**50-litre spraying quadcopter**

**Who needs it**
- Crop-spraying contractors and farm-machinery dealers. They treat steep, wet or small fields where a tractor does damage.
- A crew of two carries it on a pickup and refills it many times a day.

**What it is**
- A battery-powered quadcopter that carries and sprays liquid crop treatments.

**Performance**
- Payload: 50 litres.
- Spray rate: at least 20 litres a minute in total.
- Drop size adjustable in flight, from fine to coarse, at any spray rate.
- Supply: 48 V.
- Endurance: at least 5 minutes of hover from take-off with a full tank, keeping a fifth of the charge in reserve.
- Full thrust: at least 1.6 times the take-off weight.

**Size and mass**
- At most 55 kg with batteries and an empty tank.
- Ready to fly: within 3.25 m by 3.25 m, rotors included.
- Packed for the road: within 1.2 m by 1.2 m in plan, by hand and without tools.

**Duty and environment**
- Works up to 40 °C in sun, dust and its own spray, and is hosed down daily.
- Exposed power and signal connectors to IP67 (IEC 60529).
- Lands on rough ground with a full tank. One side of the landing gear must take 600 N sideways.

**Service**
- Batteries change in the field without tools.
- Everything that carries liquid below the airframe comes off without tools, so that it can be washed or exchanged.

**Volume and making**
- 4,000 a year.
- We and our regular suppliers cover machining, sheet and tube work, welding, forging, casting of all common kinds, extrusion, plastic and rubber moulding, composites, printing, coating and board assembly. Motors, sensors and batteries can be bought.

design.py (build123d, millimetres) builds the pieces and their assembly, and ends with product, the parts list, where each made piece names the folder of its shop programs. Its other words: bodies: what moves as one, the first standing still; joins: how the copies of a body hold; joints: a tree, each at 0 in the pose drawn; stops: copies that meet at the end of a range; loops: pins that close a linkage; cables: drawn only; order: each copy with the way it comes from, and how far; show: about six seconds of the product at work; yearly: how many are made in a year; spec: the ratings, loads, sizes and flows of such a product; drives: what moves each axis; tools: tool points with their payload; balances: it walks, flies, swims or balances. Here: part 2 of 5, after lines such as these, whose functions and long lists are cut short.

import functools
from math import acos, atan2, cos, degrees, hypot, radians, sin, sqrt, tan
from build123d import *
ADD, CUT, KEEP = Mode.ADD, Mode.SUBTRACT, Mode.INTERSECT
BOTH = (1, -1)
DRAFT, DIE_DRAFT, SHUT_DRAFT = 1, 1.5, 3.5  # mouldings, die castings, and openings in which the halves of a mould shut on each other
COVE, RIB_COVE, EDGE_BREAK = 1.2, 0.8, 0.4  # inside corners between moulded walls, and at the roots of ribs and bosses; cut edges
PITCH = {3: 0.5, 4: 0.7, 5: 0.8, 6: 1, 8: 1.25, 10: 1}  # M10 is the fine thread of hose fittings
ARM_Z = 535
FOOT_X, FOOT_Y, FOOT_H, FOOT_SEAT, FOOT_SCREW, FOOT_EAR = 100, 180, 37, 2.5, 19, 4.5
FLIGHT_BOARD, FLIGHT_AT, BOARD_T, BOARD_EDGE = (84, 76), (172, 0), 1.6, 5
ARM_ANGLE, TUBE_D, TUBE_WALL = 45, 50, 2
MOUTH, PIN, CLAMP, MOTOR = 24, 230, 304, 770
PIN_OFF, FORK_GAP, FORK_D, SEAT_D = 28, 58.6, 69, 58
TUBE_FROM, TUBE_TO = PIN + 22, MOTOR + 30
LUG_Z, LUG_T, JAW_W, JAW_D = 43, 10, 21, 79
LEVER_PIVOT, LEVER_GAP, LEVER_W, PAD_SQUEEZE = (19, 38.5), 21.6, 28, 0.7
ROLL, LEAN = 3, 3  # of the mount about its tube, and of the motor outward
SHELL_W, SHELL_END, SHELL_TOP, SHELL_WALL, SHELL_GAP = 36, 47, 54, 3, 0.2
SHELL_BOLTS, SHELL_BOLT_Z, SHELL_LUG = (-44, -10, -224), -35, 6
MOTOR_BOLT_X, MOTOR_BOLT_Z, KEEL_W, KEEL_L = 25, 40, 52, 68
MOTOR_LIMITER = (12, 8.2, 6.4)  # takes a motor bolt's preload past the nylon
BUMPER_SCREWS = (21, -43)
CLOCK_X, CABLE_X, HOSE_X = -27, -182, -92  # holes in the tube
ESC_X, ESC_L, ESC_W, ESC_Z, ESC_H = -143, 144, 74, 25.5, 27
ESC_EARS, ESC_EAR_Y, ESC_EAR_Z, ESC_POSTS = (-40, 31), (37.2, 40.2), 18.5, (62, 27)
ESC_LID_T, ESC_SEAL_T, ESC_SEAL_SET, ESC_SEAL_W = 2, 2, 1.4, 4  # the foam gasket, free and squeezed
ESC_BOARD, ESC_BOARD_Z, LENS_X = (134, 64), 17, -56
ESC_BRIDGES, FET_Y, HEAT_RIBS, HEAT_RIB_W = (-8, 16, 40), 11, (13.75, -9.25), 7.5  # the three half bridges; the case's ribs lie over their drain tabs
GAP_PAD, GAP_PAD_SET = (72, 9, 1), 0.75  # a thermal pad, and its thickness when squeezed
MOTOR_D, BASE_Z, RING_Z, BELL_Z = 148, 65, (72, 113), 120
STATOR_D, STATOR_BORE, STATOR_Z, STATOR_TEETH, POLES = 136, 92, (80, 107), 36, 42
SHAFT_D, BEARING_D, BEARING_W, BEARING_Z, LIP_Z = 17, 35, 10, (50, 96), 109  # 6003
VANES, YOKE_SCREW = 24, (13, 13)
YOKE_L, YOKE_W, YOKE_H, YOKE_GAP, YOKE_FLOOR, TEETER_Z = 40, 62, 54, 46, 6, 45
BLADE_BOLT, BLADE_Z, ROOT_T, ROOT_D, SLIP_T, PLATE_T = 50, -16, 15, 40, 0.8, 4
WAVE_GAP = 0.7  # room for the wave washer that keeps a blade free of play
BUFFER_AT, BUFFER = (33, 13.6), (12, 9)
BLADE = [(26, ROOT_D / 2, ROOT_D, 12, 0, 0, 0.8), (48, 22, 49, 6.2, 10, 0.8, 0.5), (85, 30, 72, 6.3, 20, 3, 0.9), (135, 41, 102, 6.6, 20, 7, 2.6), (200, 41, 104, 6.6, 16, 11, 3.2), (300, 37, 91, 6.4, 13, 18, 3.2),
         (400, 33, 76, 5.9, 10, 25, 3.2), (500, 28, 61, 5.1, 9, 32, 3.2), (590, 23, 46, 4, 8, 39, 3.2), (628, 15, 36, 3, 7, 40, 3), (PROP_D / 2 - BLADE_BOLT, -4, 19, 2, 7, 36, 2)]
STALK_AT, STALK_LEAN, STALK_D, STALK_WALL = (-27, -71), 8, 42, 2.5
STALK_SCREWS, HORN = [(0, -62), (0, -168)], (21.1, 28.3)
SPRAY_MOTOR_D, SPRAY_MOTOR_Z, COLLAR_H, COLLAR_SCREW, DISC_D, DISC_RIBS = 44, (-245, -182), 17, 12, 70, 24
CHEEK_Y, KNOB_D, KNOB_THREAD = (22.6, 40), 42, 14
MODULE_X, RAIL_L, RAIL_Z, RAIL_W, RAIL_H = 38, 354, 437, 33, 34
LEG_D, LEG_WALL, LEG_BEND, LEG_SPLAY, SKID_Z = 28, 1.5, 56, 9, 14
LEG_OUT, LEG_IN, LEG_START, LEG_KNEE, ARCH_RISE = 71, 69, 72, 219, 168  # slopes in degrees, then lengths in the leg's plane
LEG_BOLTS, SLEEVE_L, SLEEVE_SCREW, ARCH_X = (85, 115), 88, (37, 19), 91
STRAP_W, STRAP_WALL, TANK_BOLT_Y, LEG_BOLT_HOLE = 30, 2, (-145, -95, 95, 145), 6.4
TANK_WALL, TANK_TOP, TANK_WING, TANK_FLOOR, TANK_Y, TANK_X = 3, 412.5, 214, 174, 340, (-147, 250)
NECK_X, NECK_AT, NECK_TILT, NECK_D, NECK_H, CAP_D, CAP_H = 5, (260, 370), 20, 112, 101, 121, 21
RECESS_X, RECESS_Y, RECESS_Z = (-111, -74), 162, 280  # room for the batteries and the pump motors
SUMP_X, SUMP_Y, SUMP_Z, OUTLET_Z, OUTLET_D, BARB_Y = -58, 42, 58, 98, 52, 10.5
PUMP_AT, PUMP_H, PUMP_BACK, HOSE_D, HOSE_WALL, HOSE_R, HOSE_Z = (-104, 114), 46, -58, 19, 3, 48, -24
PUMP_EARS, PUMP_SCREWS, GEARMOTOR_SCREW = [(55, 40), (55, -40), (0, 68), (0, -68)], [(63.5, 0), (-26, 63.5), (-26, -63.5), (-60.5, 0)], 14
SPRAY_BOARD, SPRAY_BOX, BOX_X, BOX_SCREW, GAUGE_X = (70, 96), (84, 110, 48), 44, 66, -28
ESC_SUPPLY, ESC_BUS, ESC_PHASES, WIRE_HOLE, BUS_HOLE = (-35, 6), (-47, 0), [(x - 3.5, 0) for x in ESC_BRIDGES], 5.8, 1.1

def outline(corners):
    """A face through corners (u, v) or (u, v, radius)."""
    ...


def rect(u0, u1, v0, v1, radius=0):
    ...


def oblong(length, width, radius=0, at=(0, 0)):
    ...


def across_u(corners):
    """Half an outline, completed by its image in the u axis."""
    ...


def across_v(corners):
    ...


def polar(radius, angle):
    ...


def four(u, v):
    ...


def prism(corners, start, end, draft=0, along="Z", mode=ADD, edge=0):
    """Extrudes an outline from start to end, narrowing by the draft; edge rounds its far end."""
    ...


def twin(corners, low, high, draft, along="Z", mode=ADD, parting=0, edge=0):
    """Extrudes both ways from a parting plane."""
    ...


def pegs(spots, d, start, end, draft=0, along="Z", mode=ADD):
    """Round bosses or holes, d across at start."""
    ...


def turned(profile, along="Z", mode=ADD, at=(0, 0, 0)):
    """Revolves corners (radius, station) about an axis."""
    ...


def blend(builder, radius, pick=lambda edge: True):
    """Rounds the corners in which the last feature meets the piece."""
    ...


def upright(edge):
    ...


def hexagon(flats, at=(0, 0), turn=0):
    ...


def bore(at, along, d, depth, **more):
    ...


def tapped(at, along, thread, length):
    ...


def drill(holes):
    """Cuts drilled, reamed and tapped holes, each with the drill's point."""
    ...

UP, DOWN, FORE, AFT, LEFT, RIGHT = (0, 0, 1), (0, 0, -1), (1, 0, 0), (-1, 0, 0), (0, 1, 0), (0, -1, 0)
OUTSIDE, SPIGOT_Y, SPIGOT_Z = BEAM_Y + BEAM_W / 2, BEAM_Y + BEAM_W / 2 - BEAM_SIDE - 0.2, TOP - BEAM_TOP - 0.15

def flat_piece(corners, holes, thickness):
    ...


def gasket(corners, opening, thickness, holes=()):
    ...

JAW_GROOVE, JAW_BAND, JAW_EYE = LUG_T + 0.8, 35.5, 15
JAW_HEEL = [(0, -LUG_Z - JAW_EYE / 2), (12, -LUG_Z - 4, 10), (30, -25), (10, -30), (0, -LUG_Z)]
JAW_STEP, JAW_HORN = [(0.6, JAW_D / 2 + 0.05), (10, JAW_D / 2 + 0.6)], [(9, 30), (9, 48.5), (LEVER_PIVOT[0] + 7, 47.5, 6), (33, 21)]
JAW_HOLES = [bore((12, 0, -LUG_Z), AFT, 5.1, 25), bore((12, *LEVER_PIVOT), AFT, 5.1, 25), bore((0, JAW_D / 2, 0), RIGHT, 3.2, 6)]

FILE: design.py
def make_clamp_jaw(machined=True):
    """Half ring that swings under the arm; its groove holds the pad and straddles the stub's lugs."""
    with BuildPart() as side:
        pegs([(0, 0)], JAW_D, -12, 12, along="X")
        prism(rect(-50, 0.6, -50, 50), -12, 12, along="X", mode=CUT)
        pegs([(0, -LUG_Z)], JAW_EYE, -12, 12, along="X")
        for corners in (JAW_HEEL, [(0.6, 35), *JAW_STEP, (10, 33)], JAW_HORN):
            prism(corners, -12, 12, along="X")
        pegs([(0, 0)], SEAT_D + 1, -12, 12, along="X", mode=CUT)
    with BuildPart() as room:
        pegs([(0, 0)], 2 * JAW_BAND, -8, 8, along="X")
        prism([(-9, 60), (LEVER_PIVOT[0] + 3.5, 60), (LEVER_PIVOT[0] + 3.5, 0), (9.5, 0), (9.5, -60), (-9, -60)], -8, 8, along="X")
        prism(oblong(JAW_GROOVE + 0.4, 130), -9, 40, DIE_DRAFT, "Y", KEEP)
    with BuildPart() as jaw:
        twin(oblong(JAW_W, 130), -9, 42, DRAFT, "Y")
        add(side.part, mode=KEEP)
        add(room.part, mode=CUT)
        if machined:
            drill(JAW_HOLES)
    return jaw.part


PAD_HOLES = [bore((0, JAW_BAND, 0), RIGHT, 2.2, 5.6)]


def make_jaw_pad(machined=True):
    """Drawn unsqueezed, so reaching into the knuckle, which it presses into the cradle."""
    with BuildPart() as pad:
        turned([(SEAT_D / 2 - PAD_SQUEEZE, -3.9), (32, -4.3), (JAW_BAND, -3.9), (JAW_BAND, 3.9), (32, 4.3), (SEAT_D / 2 - PAD_SQUEEZE, 3.9)], "X")
        prism(across_u([(0, 0), polar(60, 50), (60, 30)]), -5, 5, along="X", mode=KEEP)
        if machined:
            drill(PAD_HOLES)
    return pad.part


LEVER_BACK = [(26.5, 32.5), (25.5, 49.3, 6), (15, 56, 8), (-14, 56, 20), (-33, 44, 20), (-47, 27, 10), (-63, 23), (-63.5, 19)]
LEVER_EDGE = [(-42, 19), (-30, 22), (-18, 31.5), (-9, 35), (-4.8, 35.2), (-2.62, 38), (-2.55, LUG_Z + 2.55, 1.5), (4, LUG_Z + 2.55, 2), (9, 35), (14, 32)]
LEVER_HOLES = [bore((LEVER_W / 2 + 1, *LEVER_PIVOT), AFT, 5.1, LEVER_W + 4)]


def hook_reliefs():
    """The hook's face stays square to the pin."""
    with BuildPart() as reliefs:
        with Locations([(s * (LEVER_W / 2 + 0.3), -2.4) for s in BOTH]):
            prism([polar(2.9, 90 * k) for k in range(4)], LEVER_EDGE[0][1], LUG_Z + 1.8, SHUT_DRAFT)
    return reliefs.part


def make_lock_lever(machined=True):
    """Hooks over the catch pin, which bears 4.5 above the pivot: past centre, so the pad's spring holds it shut."""
    with BuildPart() as lever:
        prism(LEVER_BACK + LEVER_EDGE, -15, 15, along="X")
        prism(oblong(LEVER_W + 0.6, 140), 18, 58, DRAFT, mode=KEEP)
        with BuildPart(mode=CUT):
            prism([(30, 15), (30, 60), (18.2, 60), (18, 50.6), (12, 52.5, 5), (-13, 52.5, 17), (-30.5, 41.5, 17), (-45, 24, 13), (-66, 19), (-66, 15)], -12, 12, along="X")
            prism(oblong(LEVER_GAP + 1.4, 150), 14, 61, DRAFT, mode=KEEP)
        add(hook_reliefs(), mode=CUT)
        if machined:
            drill(LEVER_HOLES)
    return lever.part


RING_X, RAIL_X, RAIL_IN, RAIL_Y, BLADE_SOCKET_X = (-243, -215.6), -214.2, 22, 32.8, -128
TRAP_X, TRAP_W, BUMPER_HOLE = 37.5, 11.8, 4.6  # the blocks that trap the bumper's nuts
MOTOR_BOLTS = [(s * MOTOR_BOLT_X * cos(radians(LEAN)) + MOTOR_BOLT_Z * sin(radians(LEAN)), MOTOR_BOLT_Z * cos(radians(LEAN)) - s * MOTOR_BOLT_X * sin(radians(LEAN))) for s in BOTH]
MOTOR_SEAT = KEEL_W / 2 + 6.2


@functools.cache
def shell_room():
    """The hollow of the mount, round its saddles, bosses and nut traps."""
    w, floor, end, (upper, lower) = SHELL_WALL, SHELL_W - SHELL_WALL, SHELL_END - SHELL_WALL, BUMPER_SCREWS
    trap = [(end, upper - TRAP_W / 2, 2), (TRAP_X, upper - TRAP_W / 2, 1), (TRAP_X, upper + TRAP_W / 2, 1), (end, upper + TRAP_W / 2, 2)]
    with BuildPart() as room:
        prism([*trap, (end, SHELL_TOP - 2 - w, 2.2), (-42.5, SHELL_TOP + 2 - w, 2.2), (-61.5, 22, 6), (-73, 9, 4), (-73, -25.5, 2.2), (22, -25.5, 2), (30, -40.5, 6), (end, -56.2, 2)], 0, SHELL_W, DRAFT, "Y")
        prism([(-1, 60), (floor, 60), (floor, 1, 20), (SHELL_W - 6.5, -15, 10), (SHELL_W - 8, -62), (-1, -62)], -80, 50, along="X", mode=KEEP)
        blend(room, COVE)
        prism([(12, -30), (SHELL_W + 2, -30), (SHELL_W + 2, 0.5)], -80, 17, 1.2, "X", CUT)
        blend(room, 1)
        with BuildPart(mode=CUT):  # saddles for the tube
            for x in (-56, CLOCK_X, 8):
                prism(rect(x - 1.4, x + 1.4, -30, 24, 1), SHELL_W, 0, 0.5, "Y")
        blend(room, RIB_COVE, lambda edge: (edge @ 0.5).Y > 0.1)
        pegs([(CLOCK_X, 0)], 7, SHELL_W, 20, DRAFT, "Y", CUT)
        for x, z in MOTOR_BOLTS:
            turned([(0, KEEL_W / 2), (11.6, KEEL_W / 2), (11.7, floor, RIB_COVE), (13, floor), (13, SHELL_W), (0, SHELL_W)], "Y", CUT, (x, 0, z))
        prism([(TRAP_X - 0.3, lower - 6.6), (SHELL_END, lower - 6.6), (SHELL_END, lower + 6.2), (TRAP_X - 0.3, lower + 6.2, 1.5)], SHELL_W, 0, 0.5, "Y", CUT)
    return room.part


@functools.cache
def shell_openings():
    """Where the mount is open toward its other half: under the rail and its gussets, round the motor's keel and for the phase plug."""
    rail, back = RAIL_X, RAIL_Y - 3
    with BuildPart() as openings:
        prism([(rail, 0), (rail, ESC_Z), (-63.8, ESC_Z), (-76.6, 10.4), (-76.6, 0)], RAIL_IN, 0, -SHUT_DRAFT, "Y")
        prism([(rail + 0.6, 11.8, 1.5), (-75.8, 11.8, 1.5), (-66.2, ESC_Z - 2.5, 1.2), (rail + 0.6, ESC_Z - 2.5, 1.5)], RAIL_IN - 1, RAIL_Y - 2.6, DRAFT, "Y", edge=1)
        for x0, x1, foot in ((rail + 0.6, -203, -1), (-94, -77.4, -6)):
            prism(rect(x0, x1, foot, 9.3), back, RAIL_IN - 1, -SHUT_DRAFT, "Y")
        prism(rect(-34.5, 39, 46.4, 60), KEEL_W / 2 + 0.4, 0, -SHUT_DRAFT, "Y")
        prism(rect(-65.7, -33, 28.9, 59, 2), 18, 0, -SHUT_DRAFT, "Y")  # the phase plug and its leads come in from above
    return openings.part


def bumper_nuts():
    """Pockets for the nuts of the bumper's screws, and the slots that core them."""
    with BuildPart() as pockets:
        for z in BUMPER_SCREWS:
            prism(hexagon(7.3, (0, z)), 39.5, 42.9, along="X")
            prism(rect(39.5, 42.9, z - 3, z + 3), 0, 32.6 if z > 0 else 28, 0.5, "Y")
    return pockets.part


@functools.cache
def make_left_shell():
    """Half of the motor mount, with the controller's rail and its ring round the tube. Origin under the motor."""
    gap, lugs, ears = SHELL_GAP, [(x, SHELL_BOLT_Z) for x in SHELL_BOLTS], [(ESC_X + x, ESC_EAR_Z) for x in ESC_EARS]
    with BuildPart() as block:
        prism([(SHELL_END, SHELL_TOP - 2), (-44, SHELL_TOP + 2, 4), (-64, 24), (-76, 10), (-76, -28.5), (20, -28.5), (27, -42, 6), (41, -58, 4), (SHELL_END, -58)], gap, SHELL_W, DRAFT, "Y")
        prism([(-1, 60), (SHELL_W + 1, 60), (SHELL_W + 1, 4), (SHELL_W - 3, -12), (SHELL_W - 5, -62), (-1, -62)], -80, 50, along="X", mode=KEEP)
        prism([(12.6, -34), (SHELL_W + 2, -34), (SHELL_W + 2, -4)], -80, 14, 1.2, "X", CUT)
    with BuildPart() as shell:
        add(block.part)
        turned([(0, RING_X[0]), (26.5, RING_X[0]), (28.8, RING_X[0] + 7), (28.8, RING_X[1] - 1), (27.5, RING_X[1]), (0, RING_X[1])], "X")
        prism(rect(-250, -200, -40, 40), gap, -40, along="Y", mode=CUT)
        prism([(-218, ESC_Z), (-62, ESC_Z), (-70, -6), (-76, -6), (-88, 9, 10), (-208, 9, 6), (-214, 0), (-218, 0)], RAIL_IN, RAIL_Y, DRAFT, "Y")
        prism(rect(-218.3, RAIL_X + 0.4, 0, ESC_Z + 0.3), gap, RAIL_IN, 0.7, "Y")
        prism([(-61, ESC_Z), (-63.8, ESC_Z), (-76.6, 10.4), (-76.6, 0), (-70, 0)], RAIL_IN, gap, 0.6, "Y")
        for x0, x1 in ((-214, -193), (-173, -149), (-147, -122), (-102, -72)):  # ribbed panels
            prism(rect(x0, x1, 12, ESC_Z - 1, 1.5), RAIL_Y - 1, ESC_W / 2, DRAFT, "Y")
            prism(rect(x0 + 2, x1 - 2, 14, ESC_Z - 3, 1), ESC_W / 2, RAIL_Y, DRAFT, "Y", CUT, edge=0.7)
        pegs(ears, 9.8, RAIL_Y - 1, ESC_EAR_Y[0] + 0.05, DRAFT, "Y")
        pegs([(BLADE_SOCKET_X, 1)], 20, RAIL_IN, 46, DRAFT, "Y")
        for x, z in lugs:
            prism([(x - 7, -25), (x - 5, z - 5, 4), (x + 5, z - 5, 4), (x + 7, -25)], gap, SHELL_LUG, DRAFT, "Y")
        add([shell_room(), shell_openings()], mode=CUT)
        prism(oblong(ESC_L + 0.4, 1, 0, (ESC_X, ESC_Z + 0.5)), 0, RAIL_IN, along="Y", mode=CUT)  # the controller's seat
        pegs(ears, 9.8, RAIL_Y - 1, RAIL_IN + 0.5, DRAFT, "Y")
        turned([(0, 27.5), (6.9, 27.5, COVE), (7.25, 46), (0, 46)], "Y", CUT, (BLADE_SOCKET_X, 0, 1))
        pegs([(0, 0)], TUBE_D, RING_X[0] - 1, TUBE_TO - MOTOR + 0.5, along="X", mode=CUT)
        pegs([(CLOCK_X, 0)], 6, 26, 21, DRAFT, "Y")
        prism(oblong(20, 14, 1.5, (2, MOTOR_BOLT_Z)), SHELL_W + 1, SHELL_W - 0.5, 20, "Y", CUT, edge=0.5)  # label recess
        prism([(36, 19), (-30, 21), (-36, 15), (-36, 8), (36, 8)], SHELL_W + 1, SHELL_W - 1, 20, "Y", CUT, edge=RIB_COVE)
        pegs(MOTOR_BOLTS, 17.4, SHELL_W, MOTOR_SEAT, DRAFT, "Y", CUT)
        pegs(MOTOR_BOLTS, MOTOR_LIMITER[0] - 0.09, MOTOR_SEAT, KEEL_W / 2, along="Y", mode=CUT)
        pegs(lugs, 4.6, SHELL_LUG, 0, 0.5, "Y", CUT)
        pegs(ears, 2.9, ESC_EAR_Y[1], RAIL_IN, 0.5, "Y", CUT)
        pegs([(0, z) for z in BUMPER_SCREWS], BUMPER_HOLE, TRAP_X - 1.5, SHELL_END + 1, along="X", mode=CUT)
        add(bumper_nuts(), mode=CUT)
    return shell.part


def make_right_shell():
    with BuildPart() as shell:
        add(make_left_shell())
        mirror(about=Plane.XZ, mode=Mode.REPLACE)
    return shell.part


BUMPER_SEAT, BUMPER_SLOPE = 12, 7


def make_bumper():
    """Origin on the end face of the mount."""
    def behind(x):
        return [(-1, -70), (x - 64 * tan(radians(BUMPER_SLOPE)), -70), (x + 66 * tan(radians(BUMPER_SLOPE)), 60), (-1, 60)]
    with BuildPart() as room:
        prism(rect(-34.6, 34.6, -61.6, 50.6, 9), 0, 30, 2, "X")
        prism(behind(22.8), -40, 40, along="Y", mode=KEEP)
        pegs([(0, z) for z in BUMPER_SCREWS], 14, 30, 0, 2, "X", CUT)
    with BuildPart() as recess:
        prism(rect(-21, 21, -54, 38, 10), 45, 10, 8, "X")
        prism(behind(26), -40, 40, along="Y", mode=CUT)
    with BuildPart() as bumper:
        prism(rect(-38, 38, -65, 54, 12), 0, 45, 2, "X")
        prism(behind(30), -40, 40, along="Y", mode=KEEP)
        fillet(bumper.faces().sort_by(Axis.X)[-1].edges(), 9)
        prism([(-27, 53), (27, 53), (24, 40), (-24, 40)], 24, 42, 4, "X", edge=2)
        prism([(-27, -64), (27, -64), (24, -54), (-24, -54)], 12, 27, 4, "X", edge=2)
        add([room.part, recess.part], mode=CUT)
        prism(oblong(44, 5, 1.5, (0, 46.5)), 0, 37, DRAFT, "X", CUT)
        for k in range(7):
            prism(oblong(14, 3.6, 0.8, (0, 9 - 7 * k)), 32, 8, DRAFT, "X", CUT)
        pegs([(0, z) for z in BUMPER_SCREWS], 8.6, 34, BUMPER_SEAT, DRAFT, "X", CUT)
        pegs([(0, z) for z in BUMPER_SCREWS], 4.8, BUMPER_SEAT, 0, DRAFT, "X", CUT)
    return bumper.part


# ---------------------------------------------------------------- speed controller

ESC_CLAMPS, HEAT_RIB_Z = [(x + 12, 0) for x in ESC_BRIDGES], ESC_BOARD_Z + BOARD_T + GAP_PAD_SET  # screws that draw the board onto its pads
ESC_HOLES = [*[tapped((x, y, ESC_BOARD_Z + BOARD_T), UP, 3, 5.5) for x, y in four(*ESC_POSTS) + ESC_CLAMPS],
             *[bore((x, s * (ESC_EAR_Y[1] + 1), ESC_EAR_Z - ESC_Z), (0, -s, 0), 3.8, 6) for x in ESC_EARS for s in BOTH]]
LENS, ESC_RIM, ESC_NOSE, NOSE_W, POST_FLOOR = (22, 44), ESC_LID_T + ESC_SEAL_SET, ESC_L / 2 + 7, 44, 1.9
PHASE_NOTCH = across_v([(16, ESC_RIM), (15, 19, 3)])
SUPPLY_X, SUPPLY_BODY, SUPPLY_FLANGE = CABLE_X - ESC_X, (30, 22, 4), (37, 29, 7)
POWER_PINS, BUS_PINS = [(ESC_SUPPLY[0], s * ESC_SUPPLY[1]) for s in BOTH], [(ESC_BUS[0], 2.5 * k) for k in (-1, 0, 1)]  # the supply socket's, on the board


def controller_plan(inset):
    end, half = ESC_L / 2 - inset, ESC_W / 2 - inset
    return across_u([(-end, half, max(4 - inset, 1)), (end, half, max(4 - inset, 1)), (end, NOSE_W / 2 - inset), (ESC_NOSE - inset, NOSE_W / 2 - inset, max(4 - inset, 1))])


def make_controller_case(machined=True):
    """Finned heat sink and housing, open underneath. The transistors hang under the board; their drain tabs pass their heat up through filled vias and thin pads into two ribs.
    Origin under its lid."""
    inner, outer = ESC_EAR_Y
    with BuildPart() as case:
        prism(oblong(ESC_L, ESC_W, 4), ESC_RIM, ESC_H, DIE_DRAFT, edge=1.5)
        prism(rect(ESC_L / 2 - 6, ESC_NOSE, -NOSE_W / 2, NOSE_W / 2, 4), ESC_RIM, ESC_H - 1, DIE_DRAFT, edge=3)
        prism(rect(-42, 66, -30, 30, 4), ESC_H - 1, ESC_H + 5, 10)
        for k in range(15):  # the last six slots, over the third phase, are closed at their ends
            prism(oblong(2.8, 70 if k < 9 else 52, 0, (-14 + 5 * k, 0)), ESC_H + 5, ESC_H + 0.5, 4, mode=CUT)
        with BuildPart(mode=CUT):
            prism(oblong(ESC_L - 5, ESC_W - 5, 2), ESC_RIM, ESC_H - 3, 2)
            prism(rect(ESC_L / 2 - 9, ESC_NOSE - 2.5, -19, 19, 2), ESC_RIM, ESC_H - 4, 2)
            prism(rect(-38, -21, -22, 22, 3), ESC_H - 4, ESC_H + 2, 10)
            for x, y in four(*ESC_POSTS):
                prism(oblong(16, 16, 4, (x + (4 if x > 0 else -4), y + (4 if y > 0 else -4))), ESC_H, ESC_BOARD_Z + BOARD_T, 2, mode=CUT)
            for y in HEAT_RIBS:
                prism(oblong(GAP_PAD[0] - 1, HEAT_RIB_W + 0.5, 1, (ESC_BRIDGES[1], y)), ESC_H, HEAT_RIB_Z, 2, mode=CUT)
            pegs(ESC_CLAMPS, 7.6, ESC_H, ESC_BOARD_Z + BOARD_T, 2, mode=CUT)
        for x in ESC_EARS:
            for s in BOTH:
                prism(rect(x - 7.5, x + 7.5, s * inner, s * outer), ESC_RIM, -13, 0.7)
                prism(rect(x - 7.5, x + 7.5, s * (ESC_W / 2 - 2.4), s * outer), ESC_RIM, 9, 3, edge=1.5)
        prism(oblong(*LENS, 6, (LENS_X, 0)), ESC_H, ESC_H - 4, 2, mode=CUT)
        prism(PHASE_NOTCH, ESC_L / 2, ESC_NOSE + 2, along="X", mode=CUT)
        if machined:
            drill(ESC_HOLES)
    return case.part


def make_controller_lid():
    """Closes the case on its gasket."""
    with BuildPart() as lid:
        prism(controller_plan(0), 0, ESC_LID_T, 2)
        pegs(four(*ESC_POSTS), 11.4, ESC_LID_T, ESC_BOARD_Z, DRAFT)
        pegs(four(*ESC_POSTS), 7.8, 0, ESC_BOARD_Z - POST_FLOOR, DRAFT, mode=CUT)
        pegs(four(*ESC_POSTS), 3.4, 0, ESC_BOARD_Z, mode=CUT)
        prism(oblong(SUPPLY_BODY[0] + 0.3, SUPPLY_BODY[1] + 0.3, SUPPLY_BODY[2], (SUPPLY_X, 0)), 0, ESC_LID_T, 2, mode=CUT)
    return lid.part


def make_controller_gasket():
    return gasket(controller_plan(0), controller_plan(ESC_SEAL_W), ESC_SEAL_T)


def make_socket_gasket():
    """Between the supply socket's flange and the lid."""
    return gasket(oblong(*SUPPLY_FLANGE), oblong(*SUPPLY_BODY), ESC_SEAL_T)


def make_lamp_lens():
    with BuildPart() as lens:
        prism(oblong(LENS[0] + 5, LENS[1] + 8, 8), 0, 6, 12, edge=2.5)
        prism(oblong(LENS[0] - 0.1, LENS[1] - 0.1, 6), 0, -2.8, 2)
        prism(oblong(LENS[0] - 4, LENS[1] - 4, 4), -2.8, 3.6, 4, mode=CUT)
    return lens.part


def board_holes(size):
    return four(size[0] / 2 - BOARD_EDGE, size[1] / 2 - BOARD_EDGE)


def bare_board(size, holes=None):
    with BuildPart() as board:
        prism(oblong(*size), 0, BOARD_T)
        pegs(holes or board_holes(size), 3.2, 0, BOARD_T, mode=CUT)
    return board.part


def make_controller_board():
    with BuildPart() as board:
        add(bare_board(ESC_BOARD, board_holes(ESC_BOARD) + ESC_CLAMPS))
        pegs(POWER_PINS + ESC_PHASES, WIRE_HOLE, 0, BOARD_T, mode=CUT)
        pegs(BUS_PINS, BUS_HOLE, 0, BOARD_T, mode=CUT)
    return board.part


def make_thermal_pad():
    """Squeezed by a quarter between a rib of the case and the bare copper over a row of drain tabs."""
    with BuildPart() as pad:
        prism(oblong(*GAP_PAD[:2]), 0, -GAP_PAD[2])
    return pad.part


# ---------------------------------------------------------------- motor

KEEL_Z, CIRCLIP_T = 29, 1.5
KEEL_PINS = [(s * MOTOR_BOLT_X, MOTOR_BOLT_Z) for s in BOTH]
BASE_HOLES = [tapped((x, s * KEEL_W / 2, z), (0, -s, 0), 8, 16.5) for x, z in KEEL_PINS for s in BOTH]
BASE_FLOOR, PHASE_SILL = BASE_Z + 4, MOTOR_BOLT_Z + 8
MOUTH_D = 36.6  # clears the bearings on their way in
BASE_BORE = [(MOUTH_D / 2, KEEL_Z), (MOUTH_D / 2, 45), (BEARING_D / 2, 46), (BEARING_D / 2, BEARING_Z[0] - 1.6), (18.5, BEARING_Z[0] - 1.6), (18.5, BEARING_Z[0]), (BEARING_D / 2, BEARING_Z[0]),
             (BEARING_D / 2, BEARING_Z[1] + BEARING_W), (15, BEARING_Z[1] + BEARING_W), (15, LIP_Z)]


def phase_window():
    """The phase plug goes down through it ahead of the stator."""
    with BuildPart() as window:
        prism(rect(-47, -10, -19.2, 19.2, 2), BASE_FLOOR, PHASE_SILL, SHUT_DRAFT)
        prism(rect(-60, -22.6, -30, 30), BASE_FLOOR, PHASE_SILL, DIE_DRAFT, mode=KEEP)
        blend(window, 2, upright)
    return window.part


def make_motor_base(machined=True):
    """Keel, bearing tower and stator seat on a windowed disc."""
    floor = BASE_FLOOR
    with BuildPart() as base:
        turned([(0, BASE_Z), (MOTOR_D / 2 - 1, BASE_Z), (MOTOR_D / 2 - 1.2, floor + 1), (MOTOR_D / 2 - 5, floor + 1), (MOTOR_D / 2 - 6, floor - 1), (48.3, floor - 1), (48, STATOR_Z[0]), (47, STATOR_Z[0]),
                (46.4, STATOR_Z[1]), (43.4, STATOR_Z[1]), (42.2, floor), (22.4, floor), (21.2, LIP_Z), (0, LIP_Z)])
        with PolarLocations(0, 3):
            prism(rect(20, 44, -1.9, 1.9), floor, STATOR_Z[1] - 8, DIE_DRAFT)
        prism(oblong(KEEL_L + 2, KEEL_W, 5), BASE_Z, KEEL_Z, 0.7)
        prism(rect(21.5, 31, -13, 13, 3), KEEL_Z, BASE_Z - 1, DIE_DRAFT, mode=CUT)
        for s in BOTH:
            prism(across_v([(18, s * 34), (18, s * 14, 1.5), (9, s * 21.2, 8)]), KEEL_Z, BASE_Z - 1, DIE_DRAFT, mode=CUT)
        for s in BOTH:
            prism(rect(21, 31.5, s * 15.5, s * 22.5, 1.5), floor + 0.5, PHASE_SILL, DIE_DRAFT, mode=CUT)
        add(phase_window(), mode=CUT)
        prism(rect(-44, -22, -14.6, 14.6, 3), KEEL_Z, PHASE_SILL, DIE_DRAFT, mode=CUT)
        prism(rect(-52, -34, -20.4, 20.4), LIP_Z, floor, DIE_DRAFT, mode=CUT)
        with PolarLocations(0, 12, 15):
            prism([(*polar(52, -10), 2), (*polar(66.5, -11), 2), (*polar(66.5, 11), 2), (*polar(52, 10), 2)], BASE_Z, floor + 0.5, 3, mode=CUT)
        turned([(0, KEEL_Z), (17.3, KEEL_Z), (16.2, BEARING_Z[1] + BEARING_W - 0.5), (14.4, BEARING_Z[1] + BEARING_W - 0.5), (14.2, LIP_Z), (0, LIP_Z)], mode=CUT)
        if machined:
            turned([(0, KEEL_Z), *BASE_BORE, (0, LIP_Z)], mode=CUT)
            turned([(STATOR_BORE / 2 - 0.02, STATOR_Z[0]), (STATOR_BORE / 2 - 0.02, STATOR_Z[1] - 0.5), (STATOR_BORE / 2 - 0.52, STATOR_Z[1]), (50, STATOR_Z[1]), (50, STATOR_Z[0])], mode=CUT)
            drill(BASE_HOLES)
    return base.part


def make_stator_core():
    with BuildPart() as core:
        with BuildSketch(Plane.XY.offset(STATOR_Z[0])):
            Circle(51)
            with PolarLocations(0, STATOR_TEETH):
                add(outline(across_u([(50, 2.4), (65.6, 2.4), (66.2, 4.6), (STATOR_D / 2 - 0.15, 4.6)])))
            Circle(STATOR_BORE / 2, mode=CUT)
        extrude(amount=STATOR_Z[1] - STATOR_Z[0])
    return core.part


def make_stator_winding():
    with BuildPart() as winding:
        with PolarLocations(0, STATOR_TEETH):
            prism(across_u([(51.6, 4), (65.2, 5.2)]), STATOR_Z[0] - 3.5, STATOR_Z[1] + 3.5)
        turned(rect(49, 53, STATOR_Z[0] - 6, STATOR_Z[0] - 2))  # star point and phase rings
        with PolarLocations(0, STATOR_TEETH):
            prism(rect(51, 66, -2.4, 2.4), *STATOR_Z, mode=CUT)
    return winding.part


RING_BORE = MOTOR_D - 5


def make_magnet_ring():
    with BuildPart() as ring:
        turned(rect(RING_BORE / 2, MOTOR_D / 2, *RING_Z))
        with PolarLocations(0, POLES):
            prism(rect(STATOR_D / 2 + 0.8, RING_BORE / 2 + 0.5, -4.2, 4.2), *STATOR_Z)
    return ring.part


BELL_T, BELL_WEB, BELL_STOCK, BELL_HUB_Z, TAB_Z, HEAD_D, HEAD_T = 3, 2.2, 0.4, BEARING_Z[1] + BEARING_W, 108, 24, 2.5
BELL_BORE = SHAFT_D - 0.04  # pressed onto the shaft
BUFFERS, BUFFER_STEM = [(s * BUFFER_AT[0], s * BUFFER_AT[1]) for s in BOTH], 4
BELL_HOLES = [tapped((x, y, BELL_Z), DOWN, 5, 11) for x, y in four(*YOKE_SCREW)] + [bore((x, y, BELL_Z), DOWN, BUFFER_STEM, BELL_T + 1) for x, y in BUFFERS]


def make_motor_bell(machined=True):
    """Top of the rotor: its vanes fan air through the windings, and their tips spigot into the magnet ring."""
    under, web = BELL_Z - BELL_T, BELL_Z - BELL_WEB
    stock = 0 if machined else BELL_STOCK
    with BuildPart() as bell:
        turned([(0, BELL_Z + stock), (MOTOR_D / 2, BELL_Z + stock), (MOTOR_D / 2 - 0.2, under), (66.5, under), (65, web), (42, web), (40.5, under), (25, under), (23.5, LIP_Z + 2), (11.6, LIP_Z + 2),
                (11.2, BELL_HUB_Z - stock), (0, BELL_HUB_Z - stock)])
        with PolarLocations(0, VANES):
            prism(rect(23, MOTOR_D / 2 - 0.5, -1.3, 1.3), web + 0.2, RING_Z[1], 3)
            prism(rect(67, MOTOR_D / 2 - 0.4, -3.4, 3.4, 1), under, RING_Z[1] - stock, 3)
            prism(rect(67.6, RING_BORE / 2 + 0.5, -3, 3, 1), RING_Z[1], TAB_Z, 3)
        pegs([(0, 0)], SHAFT_D - 0.8, BELL_Z + 1, BELL_HUB_Z - 1, 2, mode=CUT)
        if machined:
            turned(rect(RING_BORE / 2 - 0.03, MOTOR_D / 2, TAB_Z - 1, RING_Z[1]), mode=CUT)
            turned([(MOTOR_D / 2 - EDGE_BREAK, BELL_Z), (MOTOR_D / 2 + 1, BELL_Z), (MOTOR_D / 2 + 1, BELL_Z - EDGE_BREAK - 1)], mode=CUT)
            turned([(0, BELL_Z), (BELL_BORE / 2, BELL_Z), (BELL_BORE / 2, BELL_HUB_Z + 0.3), (SHAFT_D / 2 + 0.3, BELL_HUB_Z), (0, BELL_HUB_Z)], mode=CUT)
            drill(BELL_HOLES)
    return bell.part


SHAFT_END = BEARING_Z[0] + 0.5  # short of the bearing's face, so that the screw clamps the inner rings
SHAFT_HOLES = [{**tapped((0, 0, SHAFT_END), UP, 8, 16), "depth": 60}]  # drilled on beyond the thread, for lightness


def make_motor_shaft():
    """Its head holds the bell down and centres the yoke."""
    with BuildPart() as shaft:
        turned([(0, SHAFT_END), (SHAFT_D / 2 - 0.5, SHAFT_END), (SHAFT_D / 2, SHAFT_END + 0.5), (SHAFT_D / 2, BELL_Z), (HEAD_D / 2, BELL_Z), (HEAD_D / 2, BELL_Z + HEAD_T - 0.4),
                (HEAD_D / 2 - 0.4, BELL_Z + HEAD_T), (0, BELL_Z + HEAD_T)])
        drill(SHAFT_HOLES)
    return shaft.part


SPACER = (BEARING_D - 0.2, 31, BEARING_Z[1] - BEARING_Z[0] - BEARING_W)


def make_bearing_spacer():
    """Between the outer rings."""
    return sleeve(*SPACER)


SHAFT_SPACER = (21.8, 18, SPACER[2])


def make_shaft_spacer():
    """Between the inner rings."""
    return sleeve(*SHAFT_SPACER)


def sleeve(outside, inside, length, flange=0, flange_t=0):
    with BuildPart() as part:
        pegs([(0, 0)], outside, 0, length)
        if flange:
            pegs([(0, 0)], flange, 0, -flange_t)
        pegs([(0, 0)], inside, -flange_t, length, mode=CUT)
    return part.part


# ---------------------------------------------------------------- teetering hub and blades

PLATE_W, BUSH_FLANGE, YOKE_CHAMFER, LAND_Z, LAND_STOCK = 41, 1, 7, 36, 0.4
LAND_GAP = PLATE_W + 2 * BUSH_FLANGE + 0.15  # milled, so that the bushes' flanges centre the propeller


def yoke_section(gap):
    return across_v([(YOKE_W / 2, 0, 0.5), (YOKE_W / 2, YOKE_H, 1), (gap / 2, YOKE_H), (gap / 2, LAND_Z), (YOKE_GAP / 2, LAND_Z - 3), (YOKE_GAP / 2, YOKE_FLOOR, 2)])


YOKE_HOLES = [bore((0, YOKE_W / 2, TEETER_Z), RIGHT, 7.8, YOKE_W + 4, ream=8.03), bore((0, 0, 0), UP, HEAD_D - 0.5, YOKE_FLOOR + 3, ream=HEAD_D + 0.03),
              *[bore((x, y, 0), UP, 5.5, YOKE_FLOOR + 2) for x, y in four(*YOKE_SCREW)]]

def make_hub_yoke():
    """Origin on top of the bell."""
    with BuildPart() as yoke:
        prism(yoke_section(LAND_GAP), -YOKE_L / 2, YOKE_L / 2, along="X")
        for s in BOTH:
            prism([(s * (YOKE_L / 2 - YOKE_CHAMFER), YOKE_H), (s * YOKE_L / 2, YOKE_H - YOKE_CHAMFER), (s * YOKE_L / 2, YOKE_H)], -YOKE_W, YOKE_W, along="Y", mode=CUT)
        drill(YOKE_HOLES)
    return yoke.part


PLATE_Z = BLADE_Z + ROOT_T / 2 + SLIP_T + WAVE_GAP
BUSH_LAND = rect(-7.8, 7.8, PLATE_Z, 7.8)  # flat and without draft, for a bush's flange
PLATE_OUTLINE = across_v([(24, -PLATE_W / 2, 10), (BLADE_BOLT + 16, -16, 14), (BLADE_BOLT + 16, 16, 14), (24, PLATE_W / 2, 10)])
UPPER_HOLES = [bore((0, PLATE_W / 2, 0), RIGHT, 9.8, PLATE_W + 4, ream=10), *[bore((s * BLADE_BOLT, 0, PLATE_Z + PLATE_T), DOWN, 8.1, PLATE_T + 3) for s in BOTH]]


def make_upper_hub_plate(machined=True):
    """Rocks on the teeter pin, which is its origin."""
    with BuildPart() as ridge:
        prism(across_v([(36, PLATE_Z + 2), (26, 8, 3), (8, 9, 3)]), -PLATE_W / 2, PLATE_W / 2, along="Y")
        prism(oblong(80, PLATE_W - 0.2), PLATE_Z, 12, 0.8, mode=KEEP)
    with BuildPart() as plate:
        prism(PLATE_OUTLINE, PLATE_Z, PLATE_Z + PLATE_T, DIE_DRAFT)
        add(ridge.part)
        prism(BUSH_LAND, -PLATE_W / 2, PLATE_W / 2, along="Y")
        for s in BOTH:
            prism(oblong(32, 29, 3, (s * 25, 0)), 10, PLATE_Z + PLATE_T, 3, mode=CUT)
        prism(oblong(12, 15, 2), PLATE_Z, 5.5, 3, mode=CUT)
        for s in BOTH:
            pegs([(0, 0)], 9, s * PLATE_W / 2, s * 6, DIE_DRAFT, "Y", CUT)
        if machined:
            drill(UPPER_HOLES)
    return plate.part


PLATE_HOLES = [(BLADE_BOLT, 0, 8.2), (-BLADE_BOLT, 0, 8.2), (0, 0, 20)]


def make_lower_hub_plate():
    return flat_piece(PLATE_OUTLINE, PLATE_HOLES, PLATE_T)


CHORD_STEPS, BLADE_EDGE = (0, 0.04, 0.12, 0.25, 0.45, 0.65, 0.85, 1), 0.8


def aerofoil(row, side):
    """Points from the leading to the trailing edge, on the back (side 1), the face (-1) or the camber line (0)."""
    span, lead, chord, thick, pitch, rise, taper = row
    camber = 0.04 * chord * min(1, (span - BLADE[0][0]) / 80)
    fullness = lambda f: sqrt(f) * (1 - f) ** taper
    points = []
    for f in CHORD_STEPS:
        u, v = lead - f * chord, 4 * camber * f * (1 - f) + side * (BLADE_EDGE + (thick - BLADE_EDGE) * fullness(f) / fullness(1 / (1 + 2 * taper))) / 2
        points.append(Vector(span, u * cos(radians(pitch)) - v * sin(radians(pitch)), rise + u * sin(radians(pitch)) + v * cos(radians(pitch))))
    return points


def chord_spline(points):
    return Edge.make_spline(points, parameters=[sqrt(f) for f in CHORD_STEPS])


BUSH_D, ROOT_WEB, ROOT_TAIL = 12, 3, 22
ROOT_GROOVES = [[(42, 15.2, 0.9), (-17.2, 15.2, 13.4), (-17.2, -15.2, 13.4), (37, -15.2, 0.9), (37, -11.5, 0.9), (-11.3, -11.5, 11.2), (-11.3, 11.5, 11.2), (42, 11.5, 0.9)],
                *[rect(x, 46, y - 1, y + 1, 0.9) for x, y in ((4.4, -6.6), (8.3, 0), (4.4, 6.6))]]


@functools.cache
def make_anticlockwise_blade():
    """Origin at its pivot, span along x. The neck runs out of the root at its full width, but thinner; the grooves that core the root follow the pull round the eye, so that they cut no load path."""
    sections = []
    for row in BLADE:
        back, face = aerofoil(row, 1), aerofoil(row, -1)
        sections.append(Face(Wire([chord_spline(back), Edge.make_line(back[-1], face[-1]), chord_spline(face), Edge.make_line(face[0], back[0])])))
    with BuildPart() as blade:
        loft(sections[:2])
        loft(sections[1:])
        twin(across_u([(BLADE[0][0] + 3, ROOT_D / 2 + 1, 2), (-ROOT_TAIL, ROOT_D / 2, 18)]), -ROOT_T / 2, ROOT_T / 2, 2, edge=1)
        for s in BOTH:
            pegs([(0, 0)], BUSH_D + 0.2, s * ROOT_T / 2, 0, 0.5, mode=CUT)
            for groove in ROOT_GROOVES:
                prism(groove, s * ROOT_T / 2, s * ROOT_WEB / 2, 2, mode=CUT)
    return blade.part


def make_clockwise_blade():
    with BuildPart() as blade:
        add(make_anticlockwise_blade())
        mirror(about=Plane.XZ, mode=Mode.REPLACE)
    return blade.part


# ---------------------------------------------------------------- spray stalk

LUG_RISE = SHELL_BOLT_Z - STALK_AT[1]
BRACKET_BOLTS = [(x - STALK_AT[0], LUG_RISE) for x in SHELL_BOLTS[:2]]
KNOB_SEAT, BRACKET_SEAT = 33, SHELL_LUG + 4


def make_stalk_bracket():
    """Origin on the stalk's pivot; it fits either rear arm."""
    y0, y1 = CHEEK_Y
    with BuildPart() as bracket:
        for inset, mode in ((0, ADD), (2.6, CUT)):
            with BuildPart(mode=mode) as body:
                prism(across_v([(15 - 0.6 * inset, -52 + inset, 8 - inset), (27 - inset, -24, 20), (27 - inset, LUG_RISE + 7.5 - inset, 6.5 - inset)]), y0, y1 - inset, 3, "Y")
                prism([(y1 + 1, 16 - 0.3 * inset), (y1 - 11 - inset, 48), (y1 + 1, 48)], -30, 30, along="X", mode=CUT)
                if mode == CUT:
                    fillet(body.edges().filter_by(lambda edge: (edge @ 0.5).Y > y0 + 2 and abs((edge % 0.5).Y) < 0.9), COVE)
                    pegs([(0, 0)], 53.4, y1, KNOB_SEAT - 3, 2, "Y", CUT)
                    turned([(0, y0), (7.65, y0), (7.9, KNOB_SEAT - 3, RIB_COVE), (10, KNOB_SEAT - 3), (10, KNOB_SEAT), (0, KNOB_SEAT)], "Y", CUT)
                    for s in BOTH:
                        prism(oblong(24, 24, 5, (s * 22.4, LUG_RISE + 5.4)), y1, y0, DRAFT, "Y", CUT)
        pegs([(0, 0)], 52, y1 - 4.5, y1 + 6, 3.5, "Y")
        turned([(0, y1 + 6), (KNOB_D / 2 + 2, y1 + 6), (KNOB_D / 2 + 1.3, KNOB_SEAT, COVE), (0, KNOB_SEAT)], "Y", CUT)
        pegs([(0, 0)], 8.5, KNOB_SEAT, y0, 0.5, "Y", CUT)
        pegs(BRACKET_BOLTS, 12.6, y0, SHELL_LUG, DRAFT, "Y")
        pegs(BRACKET_BOLTS, 10.6, y1, y0 + 2, DRAFT, "Y", CUT)
        pegs(BRACKET_BOLTS, 8, y0 + 2, BRACKET_SEAT, DRAFT, "Y", CUT)
        pegs(BRACKET_BOLTS, 4.6, BRACKET_SEAT, SHELL_LUG, DRAFT, "Y", CUT)
    return bracket.part


STALK_Y, STALK_END, BOLT_SEAT, STALK_SEAT = STALK_D / 2, -208, 15, 3.2
STALK_PROFILE = [(20.5, 0), (20.5, -84), (17.5, -94), (17.5, -138), (19, -141), (25, -180), (25, STALK_END)]
PRONGS = (-206, -187)
LEAD_NOTCH, LEAD_NOTCH_H = rect(-20, -6, 8, 24, 2), 3.4  # for the motor's lead
MOTOR_PEG = -195  # keeps the motor from turning


@functools.cache
def make_left_stalk():
    """Half of the stalk. Its horn stops against the mount; its prongs straddle the ring's lug when it is folded."""
    w, head = STALK_WALL, (STALK_D + 1) / 2 - STALK_WALL
    with BuildPart() as stalk:
        turned([(0, 0), *STALK_PROFILE, (0, STALK_END)])
        pegs([(0, 0)], STALK_D + 1, 0, STALK_Y, DRAFT, "Y")
        prism([(8, 18), (HORN[0] - 3, HORN[1] - 0.4), HORN, (21, 4)], 0, 5, DRAFT, "Y")
        for z in PRONGS:
            prism(rect(-42, -20, z - 1.6, z + 1.6), 0, 7, DRAFT, "Y")
        prism(rect(-30.4, -20, *PRONGS), 0, 2.6, DRAFT, "Y")
        with BuildPart(mode=CUT):
            turned([(0, 0), *[(r - w, z) for r, z in STALK_PROFILE[:5]], (22.2, -178), (19, -179), (19, SPRAY_MOTOR_Z[1]), (SPRAY_MOTOR_D / 2, SPRAY_MOTOR_Z[1]), (SPRAY_MOTOR_D / 2, STALK_END), (0, STALK_END)])
            turned([(0, 0), (head, 0), (head - 0.3, STALK_Y - w, COVE), (0, STALK_Y - w)], "Y")
            turned([(0, -1), (6.4, -1), (6.65, BOLT_SEAT - 3, RIB_COVE), (10.35, BOLT_SEAT - 3), (10.45, STALK_Y - w, COVE), (12.5, STALK_Y - w), (12.5, STALK_Y), (0, STALK_Y)], "Y", CUT)
            pegs(STALK_SCREWS, 11.4, 26, -1, 0.6, "Y", CUT)
        prism(rect(-50, 50, -220, 50), SHELL_GAP, -30, along="Y", mode=CUT)
        prism(hexagon(13.15), STALK_Y, BOLT_SEAT, DRAFT, "Y", CUT)
        pegs([(0, 0)], 8.4, BOLT_SEAT, 0, 0.5, "Y", CUT)
        for spot in STALK_SCREWS:
            prism(hexagon(6.3, spot), 27, STALK_SEAT, 0.6, "Y", CUT)
        pegs(STALK_SCREWS, 3.5, STALK_SEAT, 0, DRAFT, "Y", CUT)
        prism(LEAD_NOTCH, 0, LEAD_NOTCH_H, SHUT_DRAFT, "Y", CUT)
        pegs([(0, MOTOR_PEG)], 5, SPRAY_MOTOR_D / 2 + 1, SPRAY_MOTOR_D / 2 - 3, DRAFT, "Y")
    return stalk.part


def make_right_stalk():
    with BuildPart() as stalk:
        add(make_left_stalk())
        mirror(about=Plane.XZ, mode=Mode.REPLACE)
    return stalk.part


COLLAR_PORT, PORT_THREAD = (-26, -8), 10  # y, z
COLLAR_HOLES = [{**tapped((0, *COLLAR_PORT), LEFT, PORT_THREAD, 12), "depth": 14, "pitch": PITCH[PORT_THREAD]}]


def make_feed_collar(machined=True):
    """Leads the liquid round the shaft onto the middle of the disc. Origin on the motor's face."""
    with BuildPart() as collar:
        turned([(4, 0), (19.5, 0), (19.2, -COLLAR_H), (17.1, -COLLAR_H), (16.9, -2.5), (4.1, -2.5)])
        prism(rect(-8, 8, COLLAR_PORT[0], -17.3, 1), 0, -16, 0.5)
        pegs([(s * COLLAR_SCREW, 0) for s in BOTH], 3.4, 0, -2.5, mode=CUT)
        if machined:
            drill(COLLAR_HOLES)
    return collar.part


DISC_Z, DISC_HUB, SPRAY_SHAFT = SPRAY_MOTOR_Z[0] - COLLAR_H - 6, 9, 6


def d_shape(d, flat):
    """A shaft's section, flat toward +x."""
    with BuildSketch() as sketch:
        Circle(d / 2)
        with Locations((flat + d, 0)):
            Rectangle(2 * d, 2 * d, mode=CUT)
    return sketch.sketch


def make_spray_disc():
    """Its ribs fling the liquid off the rim. Keyed by the shaft's flat; origin underneath."""
    with BuildPart() as disc:
        turned([(1.7, 0), (20, 0), (DISC_D / 2, 1.6), (DISC_D / 2 - 0.1, 3.2), (20, 2), (5.8, 2), (5.5, DISC_HUB), (1.7, DISC_HUB)])
        with PolarLocations(0, DISC_RIBS):
            prism(rect(21, DISC_D / 2 - 0.8, -0.8, 0.8), 1.9, 5.4, 2)
        extrude(Plane.XY.offset(2.5) * d_shape(SPRAY_SHAFT + 0.1, 2.55), DISC_HUB, mode=CUT)
    return disc.part


# ---------------------------------------------------------------- landing frame

LEG_RISE = (RAIL_Z - SKID_Z) / cos(radians(LEG_SPLAY))
LEG_PATH = [(LEG_START, 0), (LEG_KNEE, 0), (LEG_KNEE + LEG_RISE / tan(radians(LEG_OUT)), -LEG_RISE), (ARCH_X + ARCH_RISE / tan(radians(LEG_IN)), -LEG_RISE),
            (ARCH_X, ARCH_RISE - LEG_RISE), (0.5, ARCH_RISE - LEG_RISE)]


def landing_leg(hand):
    """One flat loop of tube, from the rail down to the floor and up to the sleeve. Origin in the middle of the rail."""
    with BuildPart() as leg:
        with BuildLine(Plane.XZ):
            FilletPolyline(*LEG_PATH, radius=LEG_BEND)
        with BuildSketch(Plane.YZ.offset(LEG_START)):
            Circle(LEG_D / 2)
            Circle(LEG_D / 2 - LEG_WALL, mode=CUT)
        sweep()
        with Locations([Location((x, 0, 0), (-hand * LEG_SPLAY, 0, 0)) for x in LEG_BOLTS]):
            Cylinder(LEG_BOLT_HOLE / 2, 2 * LEG_D, mode=CUT)
    return leg.part


def make_leg_a():
    """Front left and rear right."""
    return landing_leg(1)


def make_leg_b():
    """Front right and rear left: its bolt holes lean the other way."""
    return landing_leg(-1)


RAIL_BORE = LEG_D + 0.3
RAIL_SECTION, RAIL_VOID = oblong(RAIL_W, RAIL_H, 2), oblong(RAIL_BORE, RAIL_BORE, 6)
KEEPER_SCREW = 20
RAIL_HOLES = [hole for s in BOTH for hole in (*[bore((s * x, 0, RAIL_H / 2), DOWN, LEG_BOLT_HOLE, RAIL_H + 3) for x in LEG_BOLTS],
              *[bore((s * FOOT_X - MODULE_X, 0, t * RAIL_H / 2), (0, 0, -t), 9.5, 6) for t in BOTH],
              *[bore((s * KEEPER_SCREW - MODULE_X, t * RAIL_W / 2, 0), (0, -t, 0), d, 6) for t, d in ((1, 5.5), (-1, 9.5))])]


def make_module_rail():
    """+y is outboard; the right one lies upside down."""
    with BuildPart() as rail:
        prism(RAIL_SECTION, -RAIL_L / 2, RAIL_L / 2, along="X")
        prism(RAIL_VOID, -RAIL_L / 2, RAIL_L / 2, along="X", mode=CUT)
        drill(RAIL_HOLES)
    return rail.part


# Module latch: y is outboard, z as on the platform. Shut, the bail's line of pull lies 4 inside the lever's pivot.
LATCH_PIVOT, LATCH_PIN, LATCH_BAR, BAIL_X, BAIL_D = (OUTSIDE + 14, -23), (OUTSIDE + 11.5, -5), (OUTSIDE + 6, -69), 33, 5
HOOK_R = BAIL_D / 2 + 0.1
KEEPER_L, KEEPER_T, KEEPER_Y, KEEPER_Z = 2 * BAIL_X - 6, 8, FOOT_Y + RAIL_W / 2, RAIL_Z - ARM_Z
KEEPER_SECTION = [(KEEPER_Y + u, KEEPER_Z + v, r) for u, v, r in ((0, 14, 2), (0, -RAIL_H / 2 + 1, 0.5), (KEEPER_T, -RAIL_H / 2 + 1, 1), (KEEPER_T, 10, 4))] + [
    (LATCH_BAR[0] + u, LATCH_BAR[1] + v, r) for u, v, r in ((-HOOK_R, -9, 4), (-HOOK_R, BAIL_D / 2, 2.4), (HOOK_R, BAIL_D / 2, 2.4), (HOOK_R, -0.5, 0.5), (5.5, -0.5, 1), (5.5, 7.5, 4), (-9, 7.5, 4), (-9, -6, 4))]
KEEPER_HOLES = [tapped((s * KEEPER_SCREW, KEEPER_Y, KEEPER_Z), LEFT, 5, KEEPER_T + 2) for s in BOTH]


def make_latch_keeper():
    """Extruded hook on the rail's outer face; the whole module hangs on two of them. It bears the bail's bar from leg to leg."""
    with BuildPart() as keeper:
        prism(KEEPER_SECTION, -KEEPER_L / 2, KEEPER_L / 2, along="X")
        drill(KEEPER_HOLES)
    return keeper.part


STRAP_X, STRAP_L, CLIP_Y = sum(LEG_BOLTS) / 2, 2 * FOOT_Y - RAIL_W, 63
STRAP_HOLES = [bore((0, y, STRAP_W / 2), DOWN, d, depth) for y in TANK_BOLT_Y for d, depth in ((10, 5), (5.5, STRAP_W + 3))] + [bore((0, s * CLIP_Y, STRAP_W / 2), DOWN, 3.5, 5) for s in BOTH]


def make_tank_strap():
    """Square tube, TIG-welded all round between the rails, so that a skid's side load can't roll its rail. The tank's screws pass its top wall and clamp the bottom one."""
    with BuildPart() as strap:
        prism(oblong(STRAP_W, STRAP_W, STRAP_WALL), -STRAP_L / 2, STRAP_L / 2, along="Y")
        prism(oblong(*[STRAP_W - 2 * STRAP_WALL] * 2), -STRAP_L / 2, STRAP_L / 2, along="Y", mode=CUT)
        drill(STRAP_HOLES)
    return strap.part


SLEEVE_EAR, SLEEVE_BOSS = 4, 10
SADDLE_W, SADDLE_H = 15, round((TANK_WING - 0.2 - RAIL_Z) / cos(radians(LEG_SPLAY)) + LEG_RISE - ARCH_RISE, 1)
SADDLE_TOP = [(y, SADDLE_H + y * tan(radians(LEG_SPLAY))) for y in (SHELL_GAP, SADDLE_W)]


def sleeve_half(boss):
    """The two halves clamp the legs' ends together."""
    with BuildPart() as half:
        turned([(0, -SLEEVE_L / 2), (16.6, -SLEEVE_L / 2), (17.2, -SLEEVE_L / 2 + 2), (17.2, SLEEVE_L / 2 - 2), (16.6, SLEEVE_L / 2), (0, SLEEVE_L / 2)], "X")
        prism(oblong(SLEEVE_L + 2, 40), SHELL_GAP, -20, along="Y", mode=CUT)
        prism(oblong(SLEEVE_L + 2, 40, 2), SHELL_GAP, 20, DRAFT, "Y", KEEP)
        prism(oblong(SLEEVE_L - 4, 39, 2), SHELL_GAP, 3, DRAFT, "Y")
        pegs(four(*SLEEVE_SCREW), 10, SHELL_GAP, boss, DRAFT, "Y")
        pegs([(0, 0)], LEG_D, -SLEEVE_L, SLEEVE_L, along="X", mode=CUT)
    return half.part


def make_outer_sleeve():
    with BuildPart() as half:
        add(sleeve_half(SLEEVE_EAR))
        pegs(four(*SLEEVE_SCREW), 8.8, 16, SLEEVE_EAR, DRAFT, "Y", CUT)
        pegs(four(*SLEEVE_SCREW), 4.6, SLEEVE_EAR, 0, DRAFT, "Y", CUT)
    return half.part


def make_inner_sleeve():
    """The screws cut their threads in its bosses. The filled tank settles onto its saddle"""
    with BuildPart() as saddle:
        prism([(SHELL_GAP, 8), *SADDLE_TOP, (SADDLE_W, 8)], -SLEEVE_L, SLEEVE_L, along="X")
        prism(oblong(SLEEVE_L - 2, 90), SHELL_GAP, SADDLE_W, DRAFT, "Y", KEEP)
        for x in (-30.6, -10.2, 10.2, 30.6):
            prism(rect(x - 9.2, x + 9.2, 0, SADDLE_H - 2.4, 1.6), SADDLE_W, 3, DRAFT, "Y", CUT, edge=COVE)
        pegs([(0, 0)], LEG_D + 2, -SLEEVE_L, SLEEVE_L, along="X", mode=CUT)
    with BuildPart() as half:
        add([sleeve_half(SLEEVE_BOSS), saddle.part])
        pegs(four(*SLEEVE_SCREW), 3.5, 0, SLEEVE_BOSS + 1, 0.5, "Y", CUT)
    return half.part


# ---------------------------------------------------------------- tank

TANK_SIDE = [(TANK_X[0], TANK_WING), (TANK_X[0], 364), (-104, TANK_TOP), (204, TANK_TOP), (TANK_X[1] + 2, 326), (TANK_X[1], 241), (198, TANK_WING)]
TANK_END = across_v([(290, TANK_WING), (TANK_Y, 236), (TANK_Y, 370), (246, TANK_TOP)])
BELLY, BELLY_Y = [(-119, 240), (-119, TANK_FLOOR), (104, TANK_FLOOR), (220, 240)], 194
FUNNEL, FUNNEL_END = [(-34, 210), (-34, 92), (46, 92), (176, 210)], across_v([(62, 92), (176, 152), (176, 210)])
SUMP = [(SUMP_X, 200), (SUMP_X, SUMP_Z), (-14, SUMP_Z), (32, 104), (32, 200)]
RECESS = [(-200, 450), (RECESS_X[0], 450), (RECESS_X[0], RECESS_Z + 10), (RECESS_X[1], RECESS_Z - 10), (RECESS_X[1], 140), (-200, 140)]
TANK_ROUND, TANK_EDGE, TANK_COVE, NECK_COVE = 22, 7, 5, 15
SPOUT_L, SPOUT_BORE, NECK_BORE, INSERT_HOLE, INSERT_FLANGE = 24, 25, 92, 9, 1.5
RING_H, NECK_PITCH, SPOUT_PITCH = 20, 3, 2  # the threads are on welded fittings
SPOUT_END, NECK_TOP = SUMP_X - SPOUT_L, NECK_H - RING_H
NECK_CORE, SPOUT_CORE = round(NECK_D - 1.08 * NECK_PITCH, 1), round(OUTLET_D - 1.08 * SPOUT_PITCH, 1)
NECKS = [Location((NECK_X, s * NECK_AT[0], NECK_AT[1]), (-s * NECK_TILT, 0, 0)) for s in BOTH]
SENSOR_PLACE, LEVEL_SCREW = Location((228, -110, 369.25), (0, degrees(atan2(TANK_TOP - 326, 48)), 0)), 24
GAUGE_PLACE, GAUGE = Pos(GAUGE_X, 0, TANK_TOP), (32, 22)  # over the sump
STRAP_INSERTS = [Pos(MODULE_X + s * STRAP_X, y, TANK_TOP) for s in BOTH for y in TANK_BOLT_Y]
PUMP_INSERTS = [Location((PUMP_AT[0] + x, s * (PUMP_AT[1] + y), TANK_FLOOR), (180, 0, 0)) for s in BOTH for x, y in PUMP_EARS[:3]]
SENSOR_INSERTS = [place * Pos(0, s * LEVEL_SCREW, 0) for place in (SENSOR_PLACE, GAUGE_PLACE) for s in BOTH]
TANK_INSERTS, HANGER_FLANGE = PUMP_INSERTS + SENSOR_INSERTS + [Pos(BOX_X, s * BOX_SCREW, TANK_TOP) for s in BOTH], RAIL_Z - STRAP_W / 2 - TANK_TOP
TANK_HOLES = [bore(tuple(place.position), tuple(-Plane(place).z_dir), INSERT_HOLE, 6) for place in STRAP_INSERTS + TANK_INSERTS] + [bore((SUMP_X, 0, OUTLET_Z), FORE, SPOUT_BORE, 8)]


def rounded_block(side, end, inset, radius):
    """What a side view and an end view have in common, so much smaller all round."""
    with BuildPart() as block:
        extrude(offset(Plane.XZ * outline(side), -inset, kind=Kind.INTERSECTION, mode=Mode.PRIVATE), 400, both=True)
        extrude(offset(Plane.YZ * outline(end), -inset, kind=Kind.INTERSECTION, mode=Mode.PRIVATE), 400, both=True, mode=KEEP)
        for x, z in (corner for corner in side if corner == RECESS[2]):
            fillet(block.edges().sort_by_distance((x, 0, z))[0], radius + inset)
        fillet(block.edges(), radius - inset)
    return block.part


def stub_end(d, length, edge):
    with BuildPart() as end:
        turned([(0, 0), (d / 2, 0), (d / 2, length, edge), (0, length)])
    return end.part


@functools.cache
def tank_body(inset):
    """The tank's outside, or the room so far inside it."""
    slab = lambda y: rect(-y, y, 0, 500)
    bellies = [rounded_block(side, end, inset, TANK_EDGE) for side, end in ((BELLY, slab(BELLY_Y)), (FUNNEL, FUNNEL_END), (SUMP, slab(SUMP_Y)))]
    necks = [neck * Pos(0, 0, -20) * stub_end(NECK_D - 2 * inset, NECK_TOP + 20 - inset, 6.5 - inset) for neck in NECKS]
    with BuildPart() as tank:
        add(rounded_block(TANK_SIDE, TANK_END, inset, TANK_ROUND))
        for bodies, cove in ((bellies, TANK_COVE), (necks, NECK_COVE)):
            for body in bodies:
                add(body)
                fillet(tank.edges(Select.NEW), cove + inset)
        add(rounded_block(RECESS, slab(RECESS_Y), -inset, 10), mode=CUT)
        fillet(tank.edges(Select.NEW), TANK_EDGE - inset)
    return tank.part


def make_tank():
    """The necks and the outlet are cut open after moulding."""
    with BuildPart() as tank:
        add(tank_body(0))
        add(tank_body(TANK_WALL), mode=CUT)
        with Locations([neck * Pos(0, 0, NECK_TOP) for neck in NECKS]):
            Cylinder(NECK_BORE / 2, 4 * TANK_WALL, mode=CUT)
        drill(TANK_HOLES)
    return tank.part


CAP_TOP, CAP_THREAD, VENT_D, STRAINER_RIM = 2.5, 13, 6, 1.5
SEAL_T, SEAL_SET = 2, 1.6  # flat rubber seals, free and squeezed
CAP_SEAT = NECK_H + SEAL_SET


def make_tank_cap(threaded=True):
    """Origin on its seal. The middle is dished round the vent's boss, which the tether loops round."""
    rim = CAP_TOP - CAP_H
    with BuildPart() as cap:
        turned([(VENT_D / 2 + 0.05, -2), (20, 0), (NECK_CORE / 2 - 0.1, 0), (NECK_CORE / 2 + 0.1, rim + 2), (NECK_D / 2 + 0.4, rim), (CAP_D / 2, rim), (CAP_D / 2 - 0.1, rim + 3), (CAP_D / 2 - 1.2, rim + 4), (CAP_D / 2 - 1.6, CAP_TOP, 2),
                (20, CAP_TOP), (6.2, 0.9), (5.8, CAP_TOP + 1), (VENT_D / 2 - 0.05, CAP_TOP + 1)])
        if threaded:
            pegs([(0, 0)], NECK_D, rim, rim + CAP_THREAD, mode=CUT)
    return cap.part


CAP_SEAL = (NECK_CORE + 0.2, NECK_BORE)


def make_cap_seal():
    return sleeve(*CAP_SEAL, SEAL_T)


FITTING_T, BARB_D, BARB_L, BARB_CREST, BARB_BORE = 3, 13.2, 24, 15, 9.8
NUT_BORE, NUT_L, NUT_THREAD = 2 * BARB_Y + HOSE_D + 1, 21, 14
